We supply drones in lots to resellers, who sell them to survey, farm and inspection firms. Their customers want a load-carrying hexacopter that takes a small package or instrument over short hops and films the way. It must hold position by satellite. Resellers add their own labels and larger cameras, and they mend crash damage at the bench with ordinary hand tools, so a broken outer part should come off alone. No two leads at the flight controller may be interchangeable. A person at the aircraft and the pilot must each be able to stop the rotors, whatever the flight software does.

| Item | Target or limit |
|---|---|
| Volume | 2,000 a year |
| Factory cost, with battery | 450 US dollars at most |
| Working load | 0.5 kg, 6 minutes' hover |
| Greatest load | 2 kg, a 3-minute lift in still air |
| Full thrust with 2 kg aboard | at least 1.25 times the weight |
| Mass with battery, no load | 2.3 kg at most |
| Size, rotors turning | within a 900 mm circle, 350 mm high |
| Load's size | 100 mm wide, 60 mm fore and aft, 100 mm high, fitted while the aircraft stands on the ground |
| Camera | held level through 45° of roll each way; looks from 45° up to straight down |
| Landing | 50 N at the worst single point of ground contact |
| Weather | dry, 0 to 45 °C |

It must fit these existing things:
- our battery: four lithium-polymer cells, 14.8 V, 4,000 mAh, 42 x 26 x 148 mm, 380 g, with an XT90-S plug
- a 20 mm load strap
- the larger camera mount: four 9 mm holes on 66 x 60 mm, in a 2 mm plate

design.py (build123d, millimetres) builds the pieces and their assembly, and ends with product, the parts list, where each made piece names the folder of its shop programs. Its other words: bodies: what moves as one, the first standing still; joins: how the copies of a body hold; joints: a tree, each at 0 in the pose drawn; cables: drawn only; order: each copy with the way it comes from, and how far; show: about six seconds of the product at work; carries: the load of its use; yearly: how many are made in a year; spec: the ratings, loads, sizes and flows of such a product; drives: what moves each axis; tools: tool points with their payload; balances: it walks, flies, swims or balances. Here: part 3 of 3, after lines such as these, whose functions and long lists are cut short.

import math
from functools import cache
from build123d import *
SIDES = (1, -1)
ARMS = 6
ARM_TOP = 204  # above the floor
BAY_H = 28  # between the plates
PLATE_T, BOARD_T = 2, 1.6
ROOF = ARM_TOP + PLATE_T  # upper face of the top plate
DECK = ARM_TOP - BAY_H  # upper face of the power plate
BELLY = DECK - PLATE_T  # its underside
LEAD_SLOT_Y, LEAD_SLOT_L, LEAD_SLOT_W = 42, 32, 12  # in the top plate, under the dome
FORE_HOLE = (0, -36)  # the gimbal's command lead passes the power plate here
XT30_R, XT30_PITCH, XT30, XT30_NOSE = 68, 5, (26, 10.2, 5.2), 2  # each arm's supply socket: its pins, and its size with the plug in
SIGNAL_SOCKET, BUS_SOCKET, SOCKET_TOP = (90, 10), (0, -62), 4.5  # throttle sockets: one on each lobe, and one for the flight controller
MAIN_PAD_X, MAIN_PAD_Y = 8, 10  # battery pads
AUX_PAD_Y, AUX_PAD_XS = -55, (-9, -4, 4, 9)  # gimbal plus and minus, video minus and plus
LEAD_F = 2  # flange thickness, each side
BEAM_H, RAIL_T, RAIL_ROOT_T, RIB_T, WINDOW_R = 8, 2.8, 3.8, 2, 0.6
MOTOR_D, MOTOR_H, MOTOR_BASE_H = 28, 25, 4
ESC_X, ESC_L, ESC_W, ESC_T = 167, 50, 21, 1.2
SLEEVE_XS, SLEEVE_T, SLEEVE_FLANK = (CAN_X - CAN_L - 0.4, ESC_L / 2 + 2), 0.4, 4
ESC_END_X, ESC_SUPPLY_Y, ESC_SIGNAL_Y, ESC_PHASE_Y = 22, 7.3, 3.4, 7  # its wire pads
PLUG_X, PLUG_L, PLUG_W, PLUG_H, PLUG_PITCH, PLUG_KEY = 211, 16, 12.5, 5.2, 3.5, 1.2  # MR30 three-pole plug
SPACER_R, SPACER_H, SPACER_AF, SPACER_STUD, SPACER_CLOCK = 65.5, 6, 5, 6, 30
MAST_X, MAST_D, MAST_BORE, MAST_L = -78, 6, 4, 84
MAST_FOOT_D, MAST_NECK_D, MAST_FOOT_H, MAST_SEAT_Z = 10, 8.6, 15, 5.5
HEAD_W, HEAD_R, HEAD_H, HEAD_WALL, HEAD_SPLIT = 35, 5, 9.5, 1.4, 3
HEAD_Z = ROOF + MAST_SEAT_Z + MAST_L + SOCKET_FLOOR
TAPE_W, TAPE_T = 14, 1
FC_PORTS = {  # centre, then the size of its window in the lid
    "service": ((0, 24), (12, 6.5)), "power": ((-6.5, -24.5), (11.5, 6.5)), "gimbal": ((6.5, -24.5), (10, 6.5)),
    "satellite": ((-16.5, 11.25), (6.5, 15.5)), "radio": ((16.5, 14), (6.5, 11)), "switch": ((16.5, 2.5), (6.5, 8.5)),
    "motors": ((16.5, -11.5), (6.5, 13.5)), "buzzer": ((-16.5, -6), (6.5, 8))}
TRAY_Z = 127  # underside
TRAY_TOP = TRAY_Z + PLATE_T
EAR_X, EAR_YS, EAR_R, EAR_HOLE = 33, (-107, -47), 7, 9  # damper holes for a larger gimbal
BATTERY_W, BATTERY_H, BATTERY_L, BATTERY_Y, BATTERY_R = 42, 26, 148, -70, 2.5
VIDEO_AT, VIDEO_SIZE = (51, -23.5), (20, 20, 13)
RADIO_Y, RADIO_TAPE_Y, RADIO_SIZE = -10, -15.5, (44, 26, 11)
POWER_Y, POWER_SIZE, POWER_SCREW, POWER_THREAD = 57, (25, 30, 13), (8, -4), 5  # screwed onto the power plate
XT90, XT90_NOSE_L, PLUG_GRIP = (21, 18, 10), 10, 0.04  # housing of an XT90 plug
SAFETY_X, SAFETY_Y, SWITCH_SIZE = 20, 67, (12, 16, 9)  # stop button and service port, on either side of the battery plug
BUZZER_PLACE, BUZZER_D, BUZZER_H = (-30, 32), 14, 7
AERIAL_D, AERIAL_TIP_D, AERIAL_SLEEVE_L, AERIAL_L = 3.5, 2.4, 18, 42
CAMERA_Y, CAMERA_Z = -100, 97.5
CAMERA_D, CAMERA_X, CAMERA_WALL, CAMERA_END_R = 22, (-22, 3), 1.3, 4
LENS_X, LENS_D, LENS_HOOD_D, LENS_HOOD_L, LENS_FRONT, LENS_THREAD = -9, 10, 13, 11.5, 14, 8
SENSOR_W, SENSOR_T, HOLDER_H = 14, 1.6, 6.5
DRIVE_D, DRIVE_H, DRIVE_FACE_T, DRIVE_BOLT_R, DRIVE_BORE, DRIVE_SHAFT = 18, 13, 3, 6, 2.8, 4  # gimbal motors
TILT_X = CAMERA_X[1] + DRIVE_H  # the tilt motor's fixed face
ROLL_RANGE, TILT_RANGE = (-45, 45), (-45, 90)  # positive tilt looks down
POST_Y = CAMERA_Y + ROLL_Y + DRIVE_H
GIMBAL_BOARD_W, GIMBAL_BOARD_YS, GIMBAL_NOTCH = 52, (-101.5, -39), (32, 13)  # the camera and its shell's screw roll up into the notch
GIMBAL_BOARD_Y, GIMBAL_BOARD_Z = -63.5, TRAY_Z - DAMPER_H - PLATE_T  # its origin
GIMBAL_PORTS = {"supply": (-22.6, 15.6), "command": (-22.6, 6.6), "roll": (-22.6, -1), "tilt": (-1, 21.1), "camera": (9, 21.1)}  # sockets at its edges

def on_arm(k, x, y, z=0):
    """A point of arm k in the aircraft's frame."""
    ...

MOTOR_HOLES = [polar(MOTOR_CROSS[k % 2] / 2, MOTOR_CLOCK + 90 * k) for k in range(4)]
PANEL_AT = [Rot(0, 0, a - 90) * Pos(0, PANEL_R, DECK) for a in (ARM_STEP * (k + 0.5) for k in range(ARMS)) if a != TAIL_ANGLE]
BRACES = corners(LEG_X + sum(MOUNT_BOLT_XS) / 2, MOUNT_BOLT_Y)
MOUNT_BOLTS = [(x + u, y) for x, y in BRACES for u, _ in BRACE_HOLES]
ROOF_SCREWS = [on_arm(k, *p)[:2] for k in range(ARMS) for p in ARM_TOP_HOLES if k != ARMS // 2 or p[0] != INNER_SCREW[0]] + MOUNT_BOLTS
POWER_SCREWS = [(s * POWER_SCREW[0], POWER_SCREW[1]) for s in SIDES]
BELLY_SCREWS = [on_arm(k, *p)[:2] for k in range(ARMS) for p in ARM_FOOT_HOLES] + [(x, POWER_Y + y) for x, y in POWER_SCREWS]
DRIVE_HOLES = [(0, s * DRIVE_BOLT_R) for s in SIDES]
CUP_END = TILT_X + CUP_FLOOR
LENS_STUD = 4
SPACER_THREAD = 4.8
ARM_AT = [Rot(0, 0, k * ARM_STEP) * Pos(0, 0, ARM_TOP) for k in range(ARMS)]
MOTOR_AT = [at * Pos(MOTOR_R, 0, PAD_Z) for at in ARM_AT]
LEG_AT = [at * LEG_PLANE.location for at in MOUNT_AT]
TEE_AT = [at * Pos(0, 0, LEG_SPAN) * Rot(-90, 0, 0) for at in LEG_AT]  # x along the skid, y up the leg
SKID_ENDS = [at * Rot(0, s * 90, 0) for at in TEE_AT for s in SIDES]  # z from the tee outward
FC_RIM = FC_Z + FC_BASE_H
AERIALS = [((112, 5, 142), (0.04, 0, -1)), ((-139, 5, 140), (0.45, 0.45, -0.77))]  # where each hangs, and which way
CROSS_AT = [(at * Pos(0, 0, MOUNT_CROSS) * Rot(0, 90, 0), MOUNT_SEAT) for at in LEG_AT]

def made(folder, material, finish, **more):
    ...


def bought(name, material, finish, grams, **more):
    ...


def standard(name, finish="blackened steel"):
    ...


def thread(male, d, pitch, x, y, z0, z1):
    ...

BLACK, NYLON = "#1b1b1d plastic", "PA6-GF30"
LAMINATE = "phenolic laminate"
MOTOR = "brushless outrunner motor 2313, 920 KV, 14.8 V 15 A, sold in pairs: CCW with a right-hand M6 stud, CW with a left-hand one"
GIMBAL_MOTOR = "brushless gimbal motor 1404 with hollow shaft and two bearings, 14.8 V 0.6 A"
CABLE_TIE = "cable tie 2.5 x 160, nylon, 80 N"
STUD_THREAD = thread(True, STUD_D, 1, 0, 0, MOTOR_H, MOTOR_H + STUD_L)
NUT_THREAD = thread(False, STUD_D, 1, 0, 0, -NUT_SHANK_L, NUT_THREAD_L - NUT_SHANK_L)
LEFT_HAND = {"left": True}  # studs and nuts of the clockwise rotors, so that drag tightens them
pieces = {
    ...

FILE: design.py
    "Arm": made("arm", NYLON, BLACK),
    "Propeller CCW": made("propeller_ccw", NYLON, "#55555f plastic"),
    "Propeller CW": made("propeller_cw", NYLON, "#55555f plastic"),
    "Propeller nut RH": made("propeller_nut_rh", "aluminium 6061-T6", "aluminium", threads=[NUT_THREAD]),
    "Propeller nut LH": made("propeller_nut_lh", "aluminium 6061-T6", "black anodised", threads=[NUT_THREAD | LEFT_HAND]),
    "Speed controller": made("speed_controller", "FR4", "green plastic"),
    "Dome ring": made("dome_ring", "ASA", BLACK),
    "Dome": made("dome", "ASA", "#08080a gloss plastic"),
    "Mast foot": made("mast_foot", NYLON, BLACK),
    "Mast": made("mast", LAMINATE, BLACK),
    "Antenna base": made("antenna_base", "ASA", BLACK),
    "Antenna lid": made("antenna_lid", "ASA", BLACK),
    "Damper plate": made("damper_plate", LAMINATE, BLACK),
    "Controller case": made("controller_case", "ABS", BLACK),
    "Controller lid": made("controller_lid", "ABS", BLACK),
    "Flight board": made("flight_board", "FR4", "green plastic"),
    "Leg mount": made("leg_mount", NYLON, BLACK),
    "Gear brace": made("gear_brace", NYLON, BLACK),
    "Leg": made("leg", LAMINATE, BLACK),
    "Tee half": made("tee_half", NYLON, BLACK),
    "Skid": made("skid", LAMINATE, BLACK),
    "Foam sleeve": made("foam_sleeve", "foam", "#303032 foam"),
    "End cap": made("end_cap", "rubber EPDM", "black rubber"),
    "Rail": made("rail", LAMINATE, BLACK),
    "Rail hanger": made("rail_hanger", NYLON, BLACK),
    "Tray clip": made("tray_clip", NYLON, BLACK),
    "Tray": made("tray", "FR4", "#262426 plastic"),
    "Grip pad": made("grip_pad", "foam", "black foam"),
    "Gimbal board": made("gimbal_board", "FR4", BLACK),
    "Gimbal post": made("gimbal_post", "aluminium 5052-H32", "black anodised"),
    "Roll arm": made("roll_arm", NYLON, BLACK),
    "Tilt cap": made("tilt_cap", "ASA", BLACK),
    "Camera cradle": made("camera_cradle", "ABS", BLACK),
    "Camera shell": made("camera_shell", "ASA", BLACK),
    "Motor base": bought(MOTOR, "aluminium", "aluminium", 6.5, threads=[thread(False, 3, 0.5, *p, 0, MOTOR_BASE_H) for p in MOTOR_HOLES]),
    "Motor stator": bought(MOTOR, "silicon steel", "steel", 16),
    "Motor windings": bought(MOTOR, "copper", "copper", 10),
    "Motor bearing outer": bought(MOTOR, "bearing steel", "steel", 0.7),
    "Motor bearing inner": bought(MOTOR, "bearing steel", "steel", 0.3),
    "Motor bell": bought(MOTOR, "aluminium and steel", "aluminium", 11.5),
    "Motor magnets": bought(MOTOR, "neodymium", "nickel", 7.5),
    "Motor shaft RH": bought(MOTOR, "stainless steel", "steel", 5, threads=[STUD_THREAD]),
    "Motor shaft LH": bought(MOTOR, "stainless steel", "steel", 5, threads=[STUD_THREAD | LEFT_HAND]),
    "Motor circlip": bought(MOTOR, "spring steel", "blackened steel", 0.1),
    "Gimbal motor base": bought(GIMBAL_MOTOR, "aluminium", "black anodised", 3.5, threads=[thread(False, 2, 0.4, *p, 0, DRIVE_FACE_T) for p in DRIVE_HOLES]),
    "Gimbal motor stator": bought(GIMBAL_MOTOR, "silicon steel", "steel", 2.8),
    "Gimbal motor windings": bought(GIMBAL_MOTOR, "copper", "copper", 2),
    "Gimbal motor rotor": bought(GIMBAL_MOTOR, "steel and neodymium", "black anodised", 9,
                                 threads=[thread(False, 2, 0.4, *p, DRIVE_H, DRIVE_H - DRIVE_FACE_T) for p in DRIVE_HOLES]),
    "Battery": bought("lithium polymer pack 4S 14.8 V 4000 mAh 35C, with balancer, protection, fuse and thermistor", "lithium polymer", "#d42a3c plastic", 380),
    "Battery plug": bought("XT90-S anti-spark plug, 90 A", "nylon and brass", "yellow plastic", 8),
    "Battery strap": bought("hook-and-loop strap 16 x 200", "fabric", "black fabric", 3, flexible=True),
    "Power module": bought("power module with XT90 socket, 90 A current sensor and 5.3 V 3 A converter", "circuit board", BLACK, 24,
                           threads=[thread(False, 2.5, 0.45, *p, 0, POWER_THREAD) for p in POWER_SCREWS]),
    "Supply plug": bought("XT30PW board socket and XT30 plug, 30 A", "nylon and brass", BLACK, 2.6),
    "Bulk capacitor": bought("polymer electrolytic capacitor 220 uF 35 V, 6.3 x 12", "aluminium", "aluminium", 0.6),
    "Radio receiver": bought("2.4 GHz control and telemetry receiver with a switched output, 5 V 0.7 W", "circuit board in a case", BLACK, 16),
    "Safety switch": bought("lit latching push-button safety switch on a lead, 3.3 V", "nylon", BLACK, 3),
    "Service port": bought("USB-C socket and two-colour status lamp on a lead, 5 V", "nylon", BLACK, 3),
    "Buzzer": bought("piezo buzzer 14 x 7 on a lead, 5 V", "pbt", BLACK, 2),
    "Aerial": bought("2.4 and 5.8 GHz sleeve dipole on coaxial lead with MMCX plug", "brass and polyolefin", BLACK, 1.5),
    "Video transmitter": bought("5.8 GHz video transmitter with 1080p AHD input and MMCX aerial socket, 7 to 26 V 2 W", "aluminium", "#45484a paint", 12),
    "Satellite receiver": bought("satellite receiver with compass and 18 mm patch, 5 V 0.3 W", "ceramic", "#c9b79c plastic", 8),
    "Camera module": bought("1080p camera board with AHD output, gyro and M8 lens holder, 5 V 0.6 W", "circuit board", BLACK, 3,
                            threads=[thread(False, LENS_THREAD, 0.5, 0, 0, SENSOR_T + HOLDER_H, SENSOR_T + 1)]),
    "Lens": bought("M8 camera lens 2.8 mm with fluted focusing ring", "glass", "#10141c plastic", 2, threads=[thread(True, LENS_THREAD, 0.5, 0, 0, 0, -LENS_STUD)]),
    "Phase plug": bought("MR30 three-pole plug and socket, 30 A", "nylon and brass", BLACK, 2.6),
    "Shrink sleeve": bought("heat-shrink sleeve 20 x 65", "polyolefin", BLACK, 1.6, flexible=True),
    "Controller tie": bought(CABLE_TIE, "pa66", BLACK, 0.3, flexible=True),
    "Plug tie": bought(CABLE_TIE, "pa66", BLACK, 0.3, flexible=True),
    "Damper": bought("gimbal damper ball 9.5 x 6.5 for 5 mm holes", "silicone", "black rubber", 0.5),
    "Grommet": bought("rail grommet 13 x 9.5 for a 3 mm wall", "rubber", "black rubber", 0.6),
    "Lead grommet": bought("rubber grommet for a 12 mm hole, 12 x 8, 2 mm panel", "rubber", "black rubber", 0.95, flexible=True),
    "Cable bush": bought("cable bush for a 6 mm hole, 4 mm bore", "rubber", "black rubber", 0.1),
    "Tape pad": bought("double-sided foam tape pad 14 x 14 x 1", "foam", "grey foam", 0.1),
    "Dome spacer": bought("male-female hexagon standoff M2.5 x 6 + 6, 5 across flats, brass", "brass", "brass", 1.1,
                          threads=[thread(True, 2.5, 0.45, 0, 0, 0, -SPACER_STUD), thread(False, 2.5, 0.45, 0, 0, SPACER_H, SPACER_H - SPACER_THREAD)]),
    # Every screw that ends in metal without a lock nut, and the focused lens, get a drop of thread locker, which is left off this list
    "Insert": standard("INSERT M2.5x5", "brass"),
    "Frame screw": standard("ISO4762 M2.5x6"),
    "Motor screw": standard("ISO4762 M3x8"),
    "Dome screw": standard("ISO4762 M2.5x8"),
    "Gear bolt": standard("ISO4762 M2.5x10"),
    "Mast screw": standard("ISO4762 M2.5x10"),
    "Pinch bolt": standard("ISO4762 M2.5x16"),
    "Tee bolt": standard("ISO4762 M2.5x22"),
    "Cross bolt": standard("ISO4762 M2.5x25"),
    "Gimbal screw": standard("ISO4762 M2x5"),
    "Cap screw": standard("ISO4762 M2x6"),
    "Post bolt": standard("ISO4762 M2x8"),
    "Keeper screw": standard("ISO4762 M2x16"),
    "Antenna screw": standard("TAPPING 2.2x6.5"),
    "Tapping screw": standard("TAPPING 2.2x9.5"),
    "Case screw": standard("TAPPING 2.2x13"),
    "Lock nut": standard("ISO10511 M2.5"),
    "Post nut": standard("ISO10511 M2"),
    "Keeper nut": standard("ISO10511 M2"),
}


def copies(name, *numbers):
    return [f"{name}-{n}" for n in numbers]


def run_of(name, first, count):
    return copies(name, *range(first, first + count))


def handed(k, anticlockwise, clockwise):
    """The copy on arm k: neighbouring rotors turn opposite ways."""
    return f"{(anticlockwise, clockwise)[k % 2]}-{k // 2 + 1}"


def way(at, direction=(0, 0, 1)):
    return list((at * Pos(direction)).position - at.position)


UP, DOWN, FORE, AFT, LEFT, RIGHT = [0, 0, 1], [0, 0, -1], [0, -1, 0], [0, 1, 0], [1, 0, 0], [-1, 0, 0]
ROTORS = ["left rotor", "rear left rotor", "rear right rotor", "right rotor", "front right rotor", "front left rotor"]
PROPELLERS = [[handed(k, "Propeller CCW", "Propeller CW"), handed(k, "Propeller nut RH", "Propeller nut LH")] for k in range(ARMS)]
MOTOR_FIXED = [[f"Motor {part}-{k + 1}" for part in ("base", "stator", "windings")] + run_of("Motor bearing outer", 2 * k + 1, 2) for k in range(ARMS)]
MOTOR_TURNING = [[f"Motor {part}-{k + 1}" for part in ("bell", "magnets", "circlip")] + [handed(k, "Motor shaft RH", "Motor shaft LH")]
                 + run_of("Motor bearing inner", 2 * k + 1, 2) for k in range(ARMS)]
EYES = [("Rail hanger", 1), ("Tray clip", 5)]  # with the first of their grommets
BRACE_INSERTS = [[run_of("Insert", 6 * ARMS + end + 2 * k + 1, 2) for end in (0, len(MOUNT_BOLTS))] for k in range(len(BRACES))]  # upper, lower
DRIVE_FIXED = [[f"Gimbal motor {part}-{n}" for part in ("base", "stator", "windings")] for n in (1, 2)]

bodies = {
    "frame": ["Power plate-1"],
    **{name: MOTOR_TURNING[k] + PROPELLERS[k] for k, name in enumerate(ROTORS)},
    "roll link": ["Gimbal motor rotor-1", "Roll arm-1", "Tilt cap-1", *DRIVE_FIXED[1], *run_of("Gimbal screw", 3, 2), *run_of("Cap screw", 1, 2)],
    "camera": ["Gimbal motor rotor-2", "Camera cradle-1", "Camera module-1", "Lens-1", "Camera shell-1", "Tape pad-5", "Tapping screw-13",
               *run_of("Gimbal screw", 5, 2)],
}

joins = [
    # The inserts and the propellers' nuts are pressed in hot, and the nylon flows into their knurls
    *[[insert, f"Arm-{k + 1}", "press"] for k in range(ARMS) for insert in run_of("Insert", 4 * k + 1, 4) + run_of("Insert", 4 * ARMS + 2 * k + 1, 2)],
    *[[insert, f"Gear brace-{k + 1}", "press"] for k, (upper, lower) in enumerate(BRACE_INSERTS) for insert in upper + lower],
    *[[*pair, "press"] for pair in PROPELLERS],
    *[[f"Leg-{n}", f"Leg mount-{n}", "clamp"] for n in (1, 2)],
    *[[*pair, "solder"] for n in range(1, ARMS + 1) for pair in ((f"Bulk capacitor-{n}", f"Speed controller-{n}"), (f"Supply plug-{n}", "Power plate-1"))],
    *[[f"Shrink sleeve-{n}", f"Speed controller-{n}", "crimp"] for n in range(1, ARMS + 1)],  # shrunk on with hot air
    # Cable ties close by their ratchets, and the battery's straps by hook and loop
    *[[strap, copy, "tie"] for strap in run_of("Battery strap", 1, 2) for copy in ("Battery-1", "Tray-1")],
    *[[f"{a}-{n}", f"{b}-{n}", "tie"] for n in range(1, ARMS + 1) for a, b in (
        ("Controller tie", "Shrink sleeve"), ("Controller tie", "Arm"), ("Plug tie", "Phase plug"), ("Plug tie", "Arm"))],
    ["Mast-1", "Mast foot-1", "glue"], ["Mast-1", "Antenna base-1", "glue"], ["Satellite receiver-1", "Antenna base-1", "glue"],
    *[[damper, plate, "snap"] for damper in run_of("Damper", 1, 4) for plate in ("Top plate-1", "Damper plate-1")],
    *[[damper, plate, "snap"] for damper in run_of("Damper", 5, 4) for plate in ("Tray-1", "Gimbal board-1")],
    # Tape pads and grip pads are self-adhesive and can be peeled off
    *[[pad, "Tray-1", "glue"] for pad in run_of("Grip pad", 1, 2)],
    *[[f"Tape pad-{n + 1}", copy, "glue"] for n, pair in enumerate([
        *2 * [("Damper plate-1", "Controller case-1")], ("Power plate-1", "Radio receiver-1"), ("Tray-1", "Video transmitter-1"),
        ("Camera cradle-1", "Camera module-1"), ("Power plate-1", "Safety switch-1"), ("Power plate-1", "Buzzer-1"),
        ("Power plate-1", "Service port-1")]) for copy in pair],
    ["Battery plug-1", "Power module-1", "press"],  # held by its spring contacts and pulled out by hand
    # Foam and rubber, stretched on or squeezed in
    *[[f"{name}-{n + 1}", f"Skid-{n // 2 + 1}", "press"] for n in range(4) for name in ("Foam sleeve", "End cap")],
    *[[f"Grommet-{n + 1}", f"Rail-{n % 4 // 2 + 1}", "press"] for n in range(8)],
    ["Cable bush-1", "Gimbal post-1", "press"],
    *[[f"Grommet-{n + first}", f"{eye}-{n + 1}", "snap"] for n in range(4) for eye, first in EYES],
    ["Lead grommet-1", "Power plate-1", "snap"],
]

joints = [
    *[{"name": name, "type": "hinge", "on": "frame", "moves": name, "at": list(MOTOR_AT[k].position), "axis": (UP, DOWN)[k % 2]}
      for k, name in enumerate(ROTORS)],
    {"name": "gimbal roll", "type": "hinge", "on": "frame", "moves": "roll link", "at": [0, POST_Y - DRIVE_H / 2, CAMERA_Z], "axis": FORE,
     "range": list(ROLL_RANGE)},
    {"name": "gimbal tilt", "type": "hinge", "on": "roll link", "moves": "camera", "at": [TILT_X - DRIVE_H / 2, CAMERA_Y, CAMERA_Z], "axis": LEFT,
     "range": list(TILT_RANGE)},
]

# Rotors: 920 rpm/V gives 0.0104 N m an ampere; 10 A steady, and 15 A at full power, which is 9,000 rpm and 9 N a rotor
# Gimbal: 0.033 N m an ampere; 0.25 A steady and 0.6 A peak
drives = [
    *[{"joint": name, "by": [f"Motor stator-{k + 1}", f"Motor magnets-{k + 1}"], "rated": 0.1, "peak": 0.155, "speed": 54000, "brake": False}
      for k, name in enumerate(ROTORS)],
    *[{"joint": name, "by": [f"Gimbal motor stator-{n}", f"Gimbal motor rotor-{n}"], "rated": 0.008, "peak": 0.02, "speed": 180, "brake": False}
      for n, name in ((1, "gimbal roll"), (2, "gimbal tilt"))],
]


def put(names, side=None, travel=30, **more):
    return {"put": [names] if isinstance(names, str) else names, **({"from": side, "travel": travel} if side else {}), **more}


def group(name, steps, side, travel):
    return [{"group": name, "steps": steps}, put("@" + name, side, travel)]


def arm_steps(k):
    n = k + 1
    return [
        put(f"Arm-{n}"), put(run_of("Insert", 4 * k + 1, 4), UP, 10), put(run_of("Insert", 4 * ARMS + 2 * k + 1, 2), DOWN, 10),
        put(MOTOR_FIXED[k] + MOTOR_TURNING[k], UP), put(run_of("Motor screw", 4 * k + 1, 4), DOWN, 45),
        *group(f"controller {n}", [put(f"Speed controller-{n}"), put(f"Bulk capacitor-{n}", DOWN, 10), put(f"Shrink sleeve-{n}", way(ARM_AT[k], LEFT), 70)], DOWN, 20),
        put(f"Controller tie-{n}", in_place="tied"), put(f"Phase plug-{n}", DOWN, 20), put(f"Plug tie-{n}", in_place="tied")]


def leg_steps(k):
    across, ends = way(TEE_AT[k]), [way(at) for at in SKID_ENDS[2 * k:2 * k + 2]]
    back = [-v for v in across]
    return [
        put(f"Tee half-{2 * k + 1}"), put([f"Skid-{k + 1}", f"Leg-{k + 1}"], back), put(f"Tee half-{2 * k + 2}", back),
        put(run_of("Tee bolt", 3 * k + 1, 3), back), put(run_of("Lock nut", 3 * k + 7, 3), across),
        *[put(f"{name}-{2 * k + 1 + j}", ends[j], 120) for name in ("Foam sleeve", "End cap") for j in range(2)]]


def rail_steps(k):
    steps = [put(f"Rail-{k + 1}")]
    for n, side in ((2 * k + 1, AFT), (2 * k + 2, FORE)):
        for eye, first in EYES:
            steps += group(f"{eye} {n}".lower(), [put(f"{eye}-{n}"), put(f"Grommet-{n + first - 1}", side, 10)], side, 30)
    inboard, outboard = (RIGHT, LEFT)[k], (LEFT, RIGHT)[k]
    return steps + [put(run_of("Keeper screw", 2 * k + 1, 2), inboard), put(run_of("Keeper nut", 2 * k + 1, 2), outboard)]


def brace_steps(k):
    """Each brace is held only until its own two bolts are in."""
    upper, lower = BRACE_INSERTS[k]
    return [*group(f"brace {k + 1}", [put(f"Gear brace-{k + 1}"), put(upper, UP, 10), put(lower, DOWN, 10)], UP, 30),
            *[put(f"Leg mount-{k // 2 + 1}", DOWN)] * (k % 2 == 0), put(run_of("Gear bolt", 2 * k + 1, 2), DOWN, 12)]


gimbal_steps = [
    put("Gimbal post-1"), put("Cable bush-1", AFT, 10), put(DRIVE_FIXED[0] + ["Gimbal motor rotor-1"], FORE), put(run_of("Gimbal screw", 1, 2), AFT),
    put("Roll arm-1", FORE), put(run_of("Gimbal screw", 3, 2), FORE),
    put(DRIVE_FIXED[1] + ["Gimbal motor rotor-2"], RIGHT), put("Tilt cap-1", LEFT), put(run_of("Cap screw", 1, 2), LEFT),
    put("Camera cradle-1", RIGHT), put(run_of("Gimbal screw", 5, 2), RIGHT), put("Tape pad-5", FORE), put("Camera module-1", FORE),
    put("Camera shell-1", RIGHT, 35), put("Tapping screw-13", RIGHT), put("Lens-1", FORE),
    put("Gimbal board-1", UP), put(run_of("Post bolt", 1, 2), UP), put(run_of("Post nut", 1, 2), DOWN, 6), put(run_of("Damper", 5, 4), UP)]

roof_steps = [
    put("Top plate-1"), put(run_of("Dome spacer", 1, 4), UP), put(run_of("Lock nut", 1, 4), DOWN), put(run_of("Damper", 1, 4), UP), put("Damper plate-1", UP)]

controller_steps = [put("Controller case-1"), put("Flight board-1", UP), put("Controller lid-1", UP), put(run_of("Case screw", 1, 4), UP)]
mast_steps = [put("Antenna base-1"), put("Mast-1", DOWN), put("Satellite receiver-1", UP), put("Antenna lid-1", UP), put(run_of("Antenna screw", 1, 2), DOWN)]
tray_steps = [
    put("Tray-1"), put([*run_of("Grip pad", 1, 2), "Tape pad-4"], UP), put("Video transmitter-1", UP),
    put(run_of("Keeper screw", 5, 2), UP), put(run_of("Keeper nut", 5, 2), DOWN, 20), *group("gimbal", gimbal_steps, DOWN, 20), put(run_of("Keeper nut", 7, 2), DOWN, 5)]

# Leads are soldered to their boards and threaded through the mast and the hollow shafts on the bench, before their crimped contacts get their housings.
# On the aircraft they are only plugged, each before a plate or cover shuts it in; these steps aren't listed
order = [
    put("Power plate-1"), put(run_of("Supply plug", 1, ARMS), UP, 10), put("Lead grommet-1", UP, 10),
    put("Power module-1", UP), put(run_of("Frame screw", 2 * ARMS + 1, 2), DOWN),
    *[step for k in range(len(BRACES)) for step in brace_steps(k)],
    *[step for k in range(2) for step in (*group(f"rail {k + 1}", rail_steps(k), DOWN, 40), put(run_of("Tapping screw", 4 * k + 1, 4), UP))],
    put(copies("Tape pad", 3, 6, 7, 8), UP), put(["Radio receiver-1", "Safety switch-1", "Service port-1", "Buzzer-1"], UP),
    *[step for k in range(len(PANEL_AT)) for step in (put(f"Side panel-{k + 1}", UP), put(run_of("Tapping screw", 2 * k + 14, 2), DOWN, 12))],
    *[step for k in range(ARMS) for step in (*group(f"arm {k + 1}", arm_steps(k), UP, 50), put(run_of("Frame screw", 2 * k + 1, 2), DOWN))],
    put(run_of("Aerial", 1, 2), DOWN, 20),
    *group("roof", roof_steps, UP, 30), put(run_of("Frame screw", len(BELLY_SCREWS) + 1, len(ROOF_SCREWS)), UP),
    put("Mast foot-1", UP), put(run_of("Mast screw", 1, 2), UP), *group("mast", mast_steps, UP, 20), put("Dome ring-1", UP, 40),
    put(run_of("Tape pad", 1, 2), UP), *group("flight controller", controller_steps, UP, 30), put("Dome-1", UP, 40), put(run_of("Dome screw", 1, 4), UP),
    *[step for k in range(2) for step in group(f"leg {k + 1}", leg_steps(k), way(LEG_AT[k]), 40)],
    *[step for k in range(2) for bolt, nut in (("Cross bolt", 5), ("Pinch bolt", 13)) for step in (
        put(f"{bolt}-{k + 1}", way(CROSS_AT[k][0])), put(f"Lock nut-{nut + k}", way(CROSS_AT[k][0], DOWN)))],
    *group("tray", tray_steps, DOWN, 40), put(run_of("Tapping screw", 9, 4), DOWN),
    put("Battery-1", AFT, 200), put(run_of("Battery strap", 1, 2), in_place="threaded"), put("Battery plug-1", AFT),
    *[step for k, (propeller, nut) in enumerate(PROPELLERS) for step in group(f"propeller {k + 1}", [put(propeller), put(nut, UP)], UP, 20)],
]


def cable(d, finish, points, start=None, end=None):
    """A lead through points, each (x, y, z) on the frame or (x, y, z, body); it leaves and arrives along start and end."""
    spots = [Vector(p[:3]) for p in points]
    legs = [(b - a).normalized() for a, b in zip(spots, spots[1:])]
    ways = [Vector(start or legs[0]), *(a + b for a, b in zip(legs, legs[1:])), Vector(end or legs[-1])]
    through = [[p[3] if len(p) > 3 else "frame", list(s), list(w.normalized())] for p, s, w in zip(points, spots, ways)]
    return {"d": d, "finish": finish + " rubber", "through": through}


def arm_cables(k):
    along = lambda *points: [on_arm(k, x, y, ARM_TOP + z) for x, y, z in points]
    out = way(ARM_AT[k], LEFT)
    pads = -BEAM_H - SLEEVE_T - ESC_T
    plug = -BEAM_H - PLUG_H / 2
    leads = []
    for s, colour in zip(SIDES, ("black", "red")):
        leads.append(cable(2.6, colour, along((XT30_R - XT30_NOSE + XT30[0], s * XT30_PITCH / 2, XT30[2] / 2 - BAY_H), (104, s * 3.5, -22), (116, s * 6, -14),
                (128, s * ESC_SUPPLY_Y, pads - 1.3), (ESC_X - ESC_END_X, s * ESC_SUPPLY_Y, pads - 1.3)), out, out))
    for s, colour in zip((1, 0, -1), ("red", "black", "red")):
        leads.append(cable(1.8, "black", along((ESC_X + ESC_END_X, s * ESC_PHASE_Y, pads - 0.9), (PLUG_X - PLUG_L / 2, s * PLUG_PITCH, plug)), out, out))
        leads.append(cable(1.8, colour, along((PLUG_X + PLUG_L / 2, s * PLUG_PITCH, plug), (228, s * 2.2, -10), (236, s * 2, -4.5), (245, s * 2, 0),
                (252, s * 2, 0.8), (258.7, s * 2, -1.4), (262, s * 2, -2.7), (265.5, s * 2, -3)), out, out))  # down behind the rim, clear of the bell
    leads.append(cable(1.4, "white", along((ESC_X - ESC_END_X, ESC_SIGNAL_Y, pads - 0.7), (139, 4.4, pads - 0.7), (128, 4.4, pads - 0.7), (114, 2, -10.5),
            (99, 4.5, -11.5), (*SIGNAL_SOCKET, -18), (*SIGNAL_SOCKET, SOCKET_TOP - BAY_H)), [-v for v in out], DOWN))
    return leads


def to_port(x, port, slot=None):
    """Up through a slot of the top plate at x, over the flight controller's case and down into one of its sockets."""
    px, py = FC_PORTS[port][0]
    slot = slot or math.copysign(LEAD_SLOT_Y, py)
    return [(x, slot, ROOF), (x, slot, 229), ((x + px) / 2, (slot + py) / 2, min(232 + abs(slot - py) / 3, 245)), (px, py, 233), (px, py, FC_RIM + BOARD_T)]


def gimbal_port(name, across=0, out=0):
    """The mouth of one of the gimbal board's sockets, or a point that far out from it."""
    x, y = GIMBAL_PORTS[name]
    z = GIMBAL_BOARD_Z + PLATE_T + 1.8
    return (x + across, GIMBAL_BOARD_YS[1] + out, z) if y > -x else (-GIMBAL_BOARD_W / 2 - out, GIMBAL_BOARD_Y + y + across, z)


def round_edge(name, across=0):
    """From a socket round the gimbal board's edge, and down."""
    x, y, z = gimbal_port(name, across, 4.5)
    return [gimbal_port(name, across), (x, y, z - 5)]


NECK_Y = CAMERA_Y + CAMERA_D / 2 + 1.6


def through_roll(x, z):
    """Through the hollow roll shaft, that far off its axis, and into the roll arm's neck."""
    z += CAMERA_Z
    return [(x, POST_Y + 8, z), (x, POST_Y, z), (x, NECK_Y + 3, z, "roll link"), (x + 3, NECK_Y, z, "roll link"), (8, NECK_Y, z, "roll link")]


def to_camera(z):
    """On from the neck, under the cap and through the hollow tilt shaft."""
    z += CAMERA_Z
    return [(CUP_END - 2, NECK_Y, z, "roll link"), (CUP_END + 0.8, NECK_Y - 3, z, "roll link"), (CUP_END + 0.8, CAMERA_Y + 3, z, "roll link"),
            (CUP_END - 2, CAMERA_Y, z, "roll link"), (CAMERA_X[1], CAMERA_Y, z, "camera"), (LENS_X + SENSOR_W / 2, CAMERA_Y + 0.6, z, "camera")]


def aerial_lead(hangs, points):
    top, along = Vector(hangs[0]), Vector(hangs[1]).normalized()
    return cable(1.1, "black", points + [tuple(top - along * 3), tuple(top + along * 3), tuple(top + along * AERIAL_L)], None, tuple(along))


POWER_Z = DECK + POWER_SIZE[2] / 2
POWER_FRONT, POWER_BACK = POWER_Y - POWER_SIZE[1] / 2, POWER_Y + POWER_SIZE[1] / 2 + XT90[1]
BATTERY_BACK, VIDEO_FRONT, VIDEO_TOP = BATTERY_Y + BATTERY_L, VIDEO_AT[1] - VIDEO_SIZE[1] / 2, TRAY_TOP + TAPE_T + VIDEO_SIZE[2]
RADIO_Z = DECK + TAPE_T + RADIO_SIZE[2] / 2

# Rails
#   14.8 V (16.8 full): battery - XT90-S anti-spark plug - power module - power plate, on 12 AWG. The plug is the hard isolator.
#     Hover takes 20 A empty, 28 A with 0.5 kg and 57 A with 2 kg; the flight board reads the module's current sensor and holds the peak to 90 A.
#     A suppressor on the plate and 220 uF on each speed controller damp the leads. The gimbal and video leads each have a 3 A fuse on the plate;
#     the gimbal's plug has two contacts a pole.
#   5.3 V, 3 A: the power module's converter - flight board, which feeds the radio and satellite receivers and makes its own 3.3 V.
#   5 V and 3.3 V on the gimbal board, from its own regulators: camera, gyro and controller.
# Loads
#   Six rotor motors, 15 A peak: each through an MR30 plug on its 20 A speed controller, whose 16 AWG pair plugs into the plate's XT30 socket.
#     Its throttle pair plugs in beside that, and one seven-core lead joins the plate to the flight board.
#     No brakes or encoders: the controllers read back-EMF, and their own temperature.
#   Roll and tilt motors, 0.6 A peak: two three-phase bridges on the gimbal board, by three cores each; a serial lead brings it the commands.
#   Camera and its gyro: four 0.35 mm cores through both hollow shafts to the gimbal board, and a micro-coaxial lead straight to the
#     video transmitter (0.2 A), which has the left aerial.
#   Satellite receiver and compass: a six-core lead down the mast and under the dome. Radio receiver: a five-core lead, and the right aerial.
#   Stop: the safety switch (three-core lead, closed to run) and the receiver's switched output each shut the gate that all six throttle signals pass,
#     whatever the processor does; a controller without a signal stops its motor. Buzzer: a two-core lead. Service port: a six-core lead.
#   Every lead between two units ends in a keyed plug: XT90, XT30, MR30, JST GH, JST SH or MMCX. No two on the flight board are alike:
#     GH of 2 ways (buzzer), 3 (switch), 4 (gimbal), 5 (radio), 6 (power), 7 (throttles) and 8 (satellite), and SH of 6 (service port).
cables = [
    *[lead for k in range(ARMS) for lead in arm_cables(k)],
    *[lead for s, colour in zip(SIDES, ("red", "black")) for lead in (
        cable(4, colour, [(s * 5, y, POWER_Z - drop) for y, drop in ((BATTERY_BACK, 36), (POWER_BACK, 36), (POWER_BACK + 18, 18), (POWER_BACK, 0))],
              AFT, FORE),
        cable(4, colour, [(s * 7, POWER_FRONT, POWER_Z - 2), (s * MAIN_PAD_X, MAIN_PAD_Y, DECK + 2)], FORE, FORE))],
    cable(2.2, "black", [(0, POWER_FRONT, POWER_Z + 3), (-2, 15, 191), (-5, -32, 192), *to_port(-6, "power")], FORE, DOWN),
    cable(2.4, "white", [(*BUS_SOCKET, DECK + SOCKET_TOP), (5, -53, 191), *to_port(11, "motors")], UP, DOWN),
    cable(1.4, "grey", [gimbal_port("command"), (-33, -53, 122.5), (-EAR_X - 2, EAR_YS[1] - 1, TRAY_Z + 1), (-35, -52, 146), (-26, -55, 164), (-10, -43, 166.5),
                        *[(*FORE_HOLE, z) for z in (BELLY - LEAD_F, DECK + LEAD_F)], (2, -40, 191), *to_port(4, "gimbal")], RIGHT, DOWN),
    *[cable(1.2, colour, [(x, AUX_PAD_Y, BELLY - 0.6), (-22, -58 + s, 168), (-31, -55 + s, 150), (-EAR_X + 1, EAR_YS[1] + s, TRAY_Z + 1),
                          gimbal_port("supply", 0.6 * s)], (-1, -0.3, -0.2), LEFT) for x, s, colour in zip(AUX_PAD_XS[:2], SIDES, ("red", "black"))],
    *[cable(1.2, colour, [(x, AUX_PAD_Y, BELLY - 0.6), (24, -57 + s, 169), (40, -54 + s, 159), (VIDEO_AT[0] + s, -42, 148),
                          (VIDEO_AT[0] + s, VIDEO_FRONT, VIDEO_TOP - 4)], (1, 0, -0.1), AFT)
      for x, s, colour in zip(AUX_PAD_XS[2:], SIDES, ("black", "red"))],
    cable(1.4, "black", [*round_edge("roll"), (-21, POST_Y - 1, CAMERA_Z + 5), (-DRIVE_D / 2, POST_Y - DRIVE_FACE_T / 2, CAMERA_Z)], RIGHT, LEFT),
    *[cable(0.5, "black", [*round_edge("tilt", s), (s, -46, 104), *through_roll(0.55 * s, 0.85), (TILT_X - 4, NECK_Y, CAMERA_Z + 0.55 * s, "roll link"),
                           (TILT_X - DRIVE_FACE_T / 2, CAMERA_Y + DRIVE_D / 2, CAMERA_Z + 0.55 * s, "roll link")], AFT, FORE) for s in (1, 0, -1)],
    cable(0.9, "brown", [*round_edge("camera"), (5, -46, 103), *through_roll(0, 0), *to_camera(0)], AFT, RIGHT),
    cable(0.5, "black", [(VIDEO_AT[0] - 4, VIDEO_FRONT, 137), (38, -42, 135), (EAR_X, EAR_YS[1], TRAY_Z + 1), (30, -47, 114), (12, -50, 100),
                         *through_roll(0, -0.8), *to_camera(-0.8)], FORE, RIGHT),
    cable(2, "black", [(MAST_X, 0, HEAD_Z + HEAD_SPLIT), (MAST_X, 0, ROOF + MAST_FOOT_H), (MAST_X, 0, ROOF + 7.4), (MAST_X + 6.2, 0, ROOF + 1.2),
                       (-52, 2, ROOF + 1.8), (-42, 5, 216), (-36, 8, 231), (-26, 10, 241), (*FC_PORTS["satellite"][0], 233), (*FC_PORTS["satellite"][0], FC_RIM + BOARD_T)], DOWN, DOWN),
    *[cable(2, "black", [(s * SAFETY_X, SAFETY_Y - SWITCH_SIZE[1] / 2, DECK + 6), (s * 18, 48, 188), *to_port(x, port, LEAD_SLOT_Y + 2)], FORE, DOWN)
      for s, port, x in ((1, "switch", 12), (-1, "service", -7))],
    cable(1.6, "black", [(BUZZER_PLACE[0] + BUZZER_D / 2, BUZZER_PLACE[1], DECK + 5), (-15, 36, 190), *to_port(-12, "buzzer")], LEFT, DOWN),
    cable(2.2, "grey", [(15, RADIO_Y + RADIO_SIZE[1] / 2, RADIO_Z), (14, 24, 186), (9, 37, 194), *to_port(7, "radio")], AFT, DOWN),
    aerial_lead(AERIALS[0], [(VIDEO_AT[0] + VIDEO_SIZE[0] / 2, VIDEO_AT[1], VIDEO_TOP - 5), (72, -24, 149), (81, -22, 172), (83, -15, 185), (88, -4, 186.5),
                             (100, 0, 185), (113, 3, 177), (114, 5, 162)]),
    aerial_lead(AERIALS[1], [(-RADIO_SIZE[0] / 2, RADIO_Y + 8, RADIO_Z), (-60, 0, 184), (-104, 0, 185), (-130, 2, 185), (-144, 5, 180), (-147, 5, 164),
                             (-144, 4, 151)]),
]


def flying(turns, roll, tilt, seconds):
    return {"move": {**{name: 360 * turns for name in ROTORS}, "gimbal roll": roll, "gimbal tilt": tilt}, "seconds": seconds, "steady": True}


product = {
    "name": "Load-carrying hexacopter",
    "yearly": 2000,
    "pieces": pieces,
    "bodies": bodies,
    "joins": joins,
    "joints": joints,
    "drives": drives,
    "tools": [{"on": "Tray-1", "at": [0, 0, TRAY_Z], "payload_kg": 2}],
    "balances": True,
    "cables": cables,
    "order": order,
    "show": [flying(1, 0, 0, 1), flying(4, 0, 90, 1.5), flying(7, 35, 45, 1.2), flying(10, -35, -30, 1.3), flying(12, 0, 0, 1)],
    "carries": [{"on": ["Tray-1"], "newtons": 20}],
    "spec": {
        "grams": 2000,
        "volts": 14.8,
        "loads": [{"on": "Motor base-1", "newtons": 11.5, "way": UP}],  # full throttle on a fresh pack; the other arms are the same
    },
}
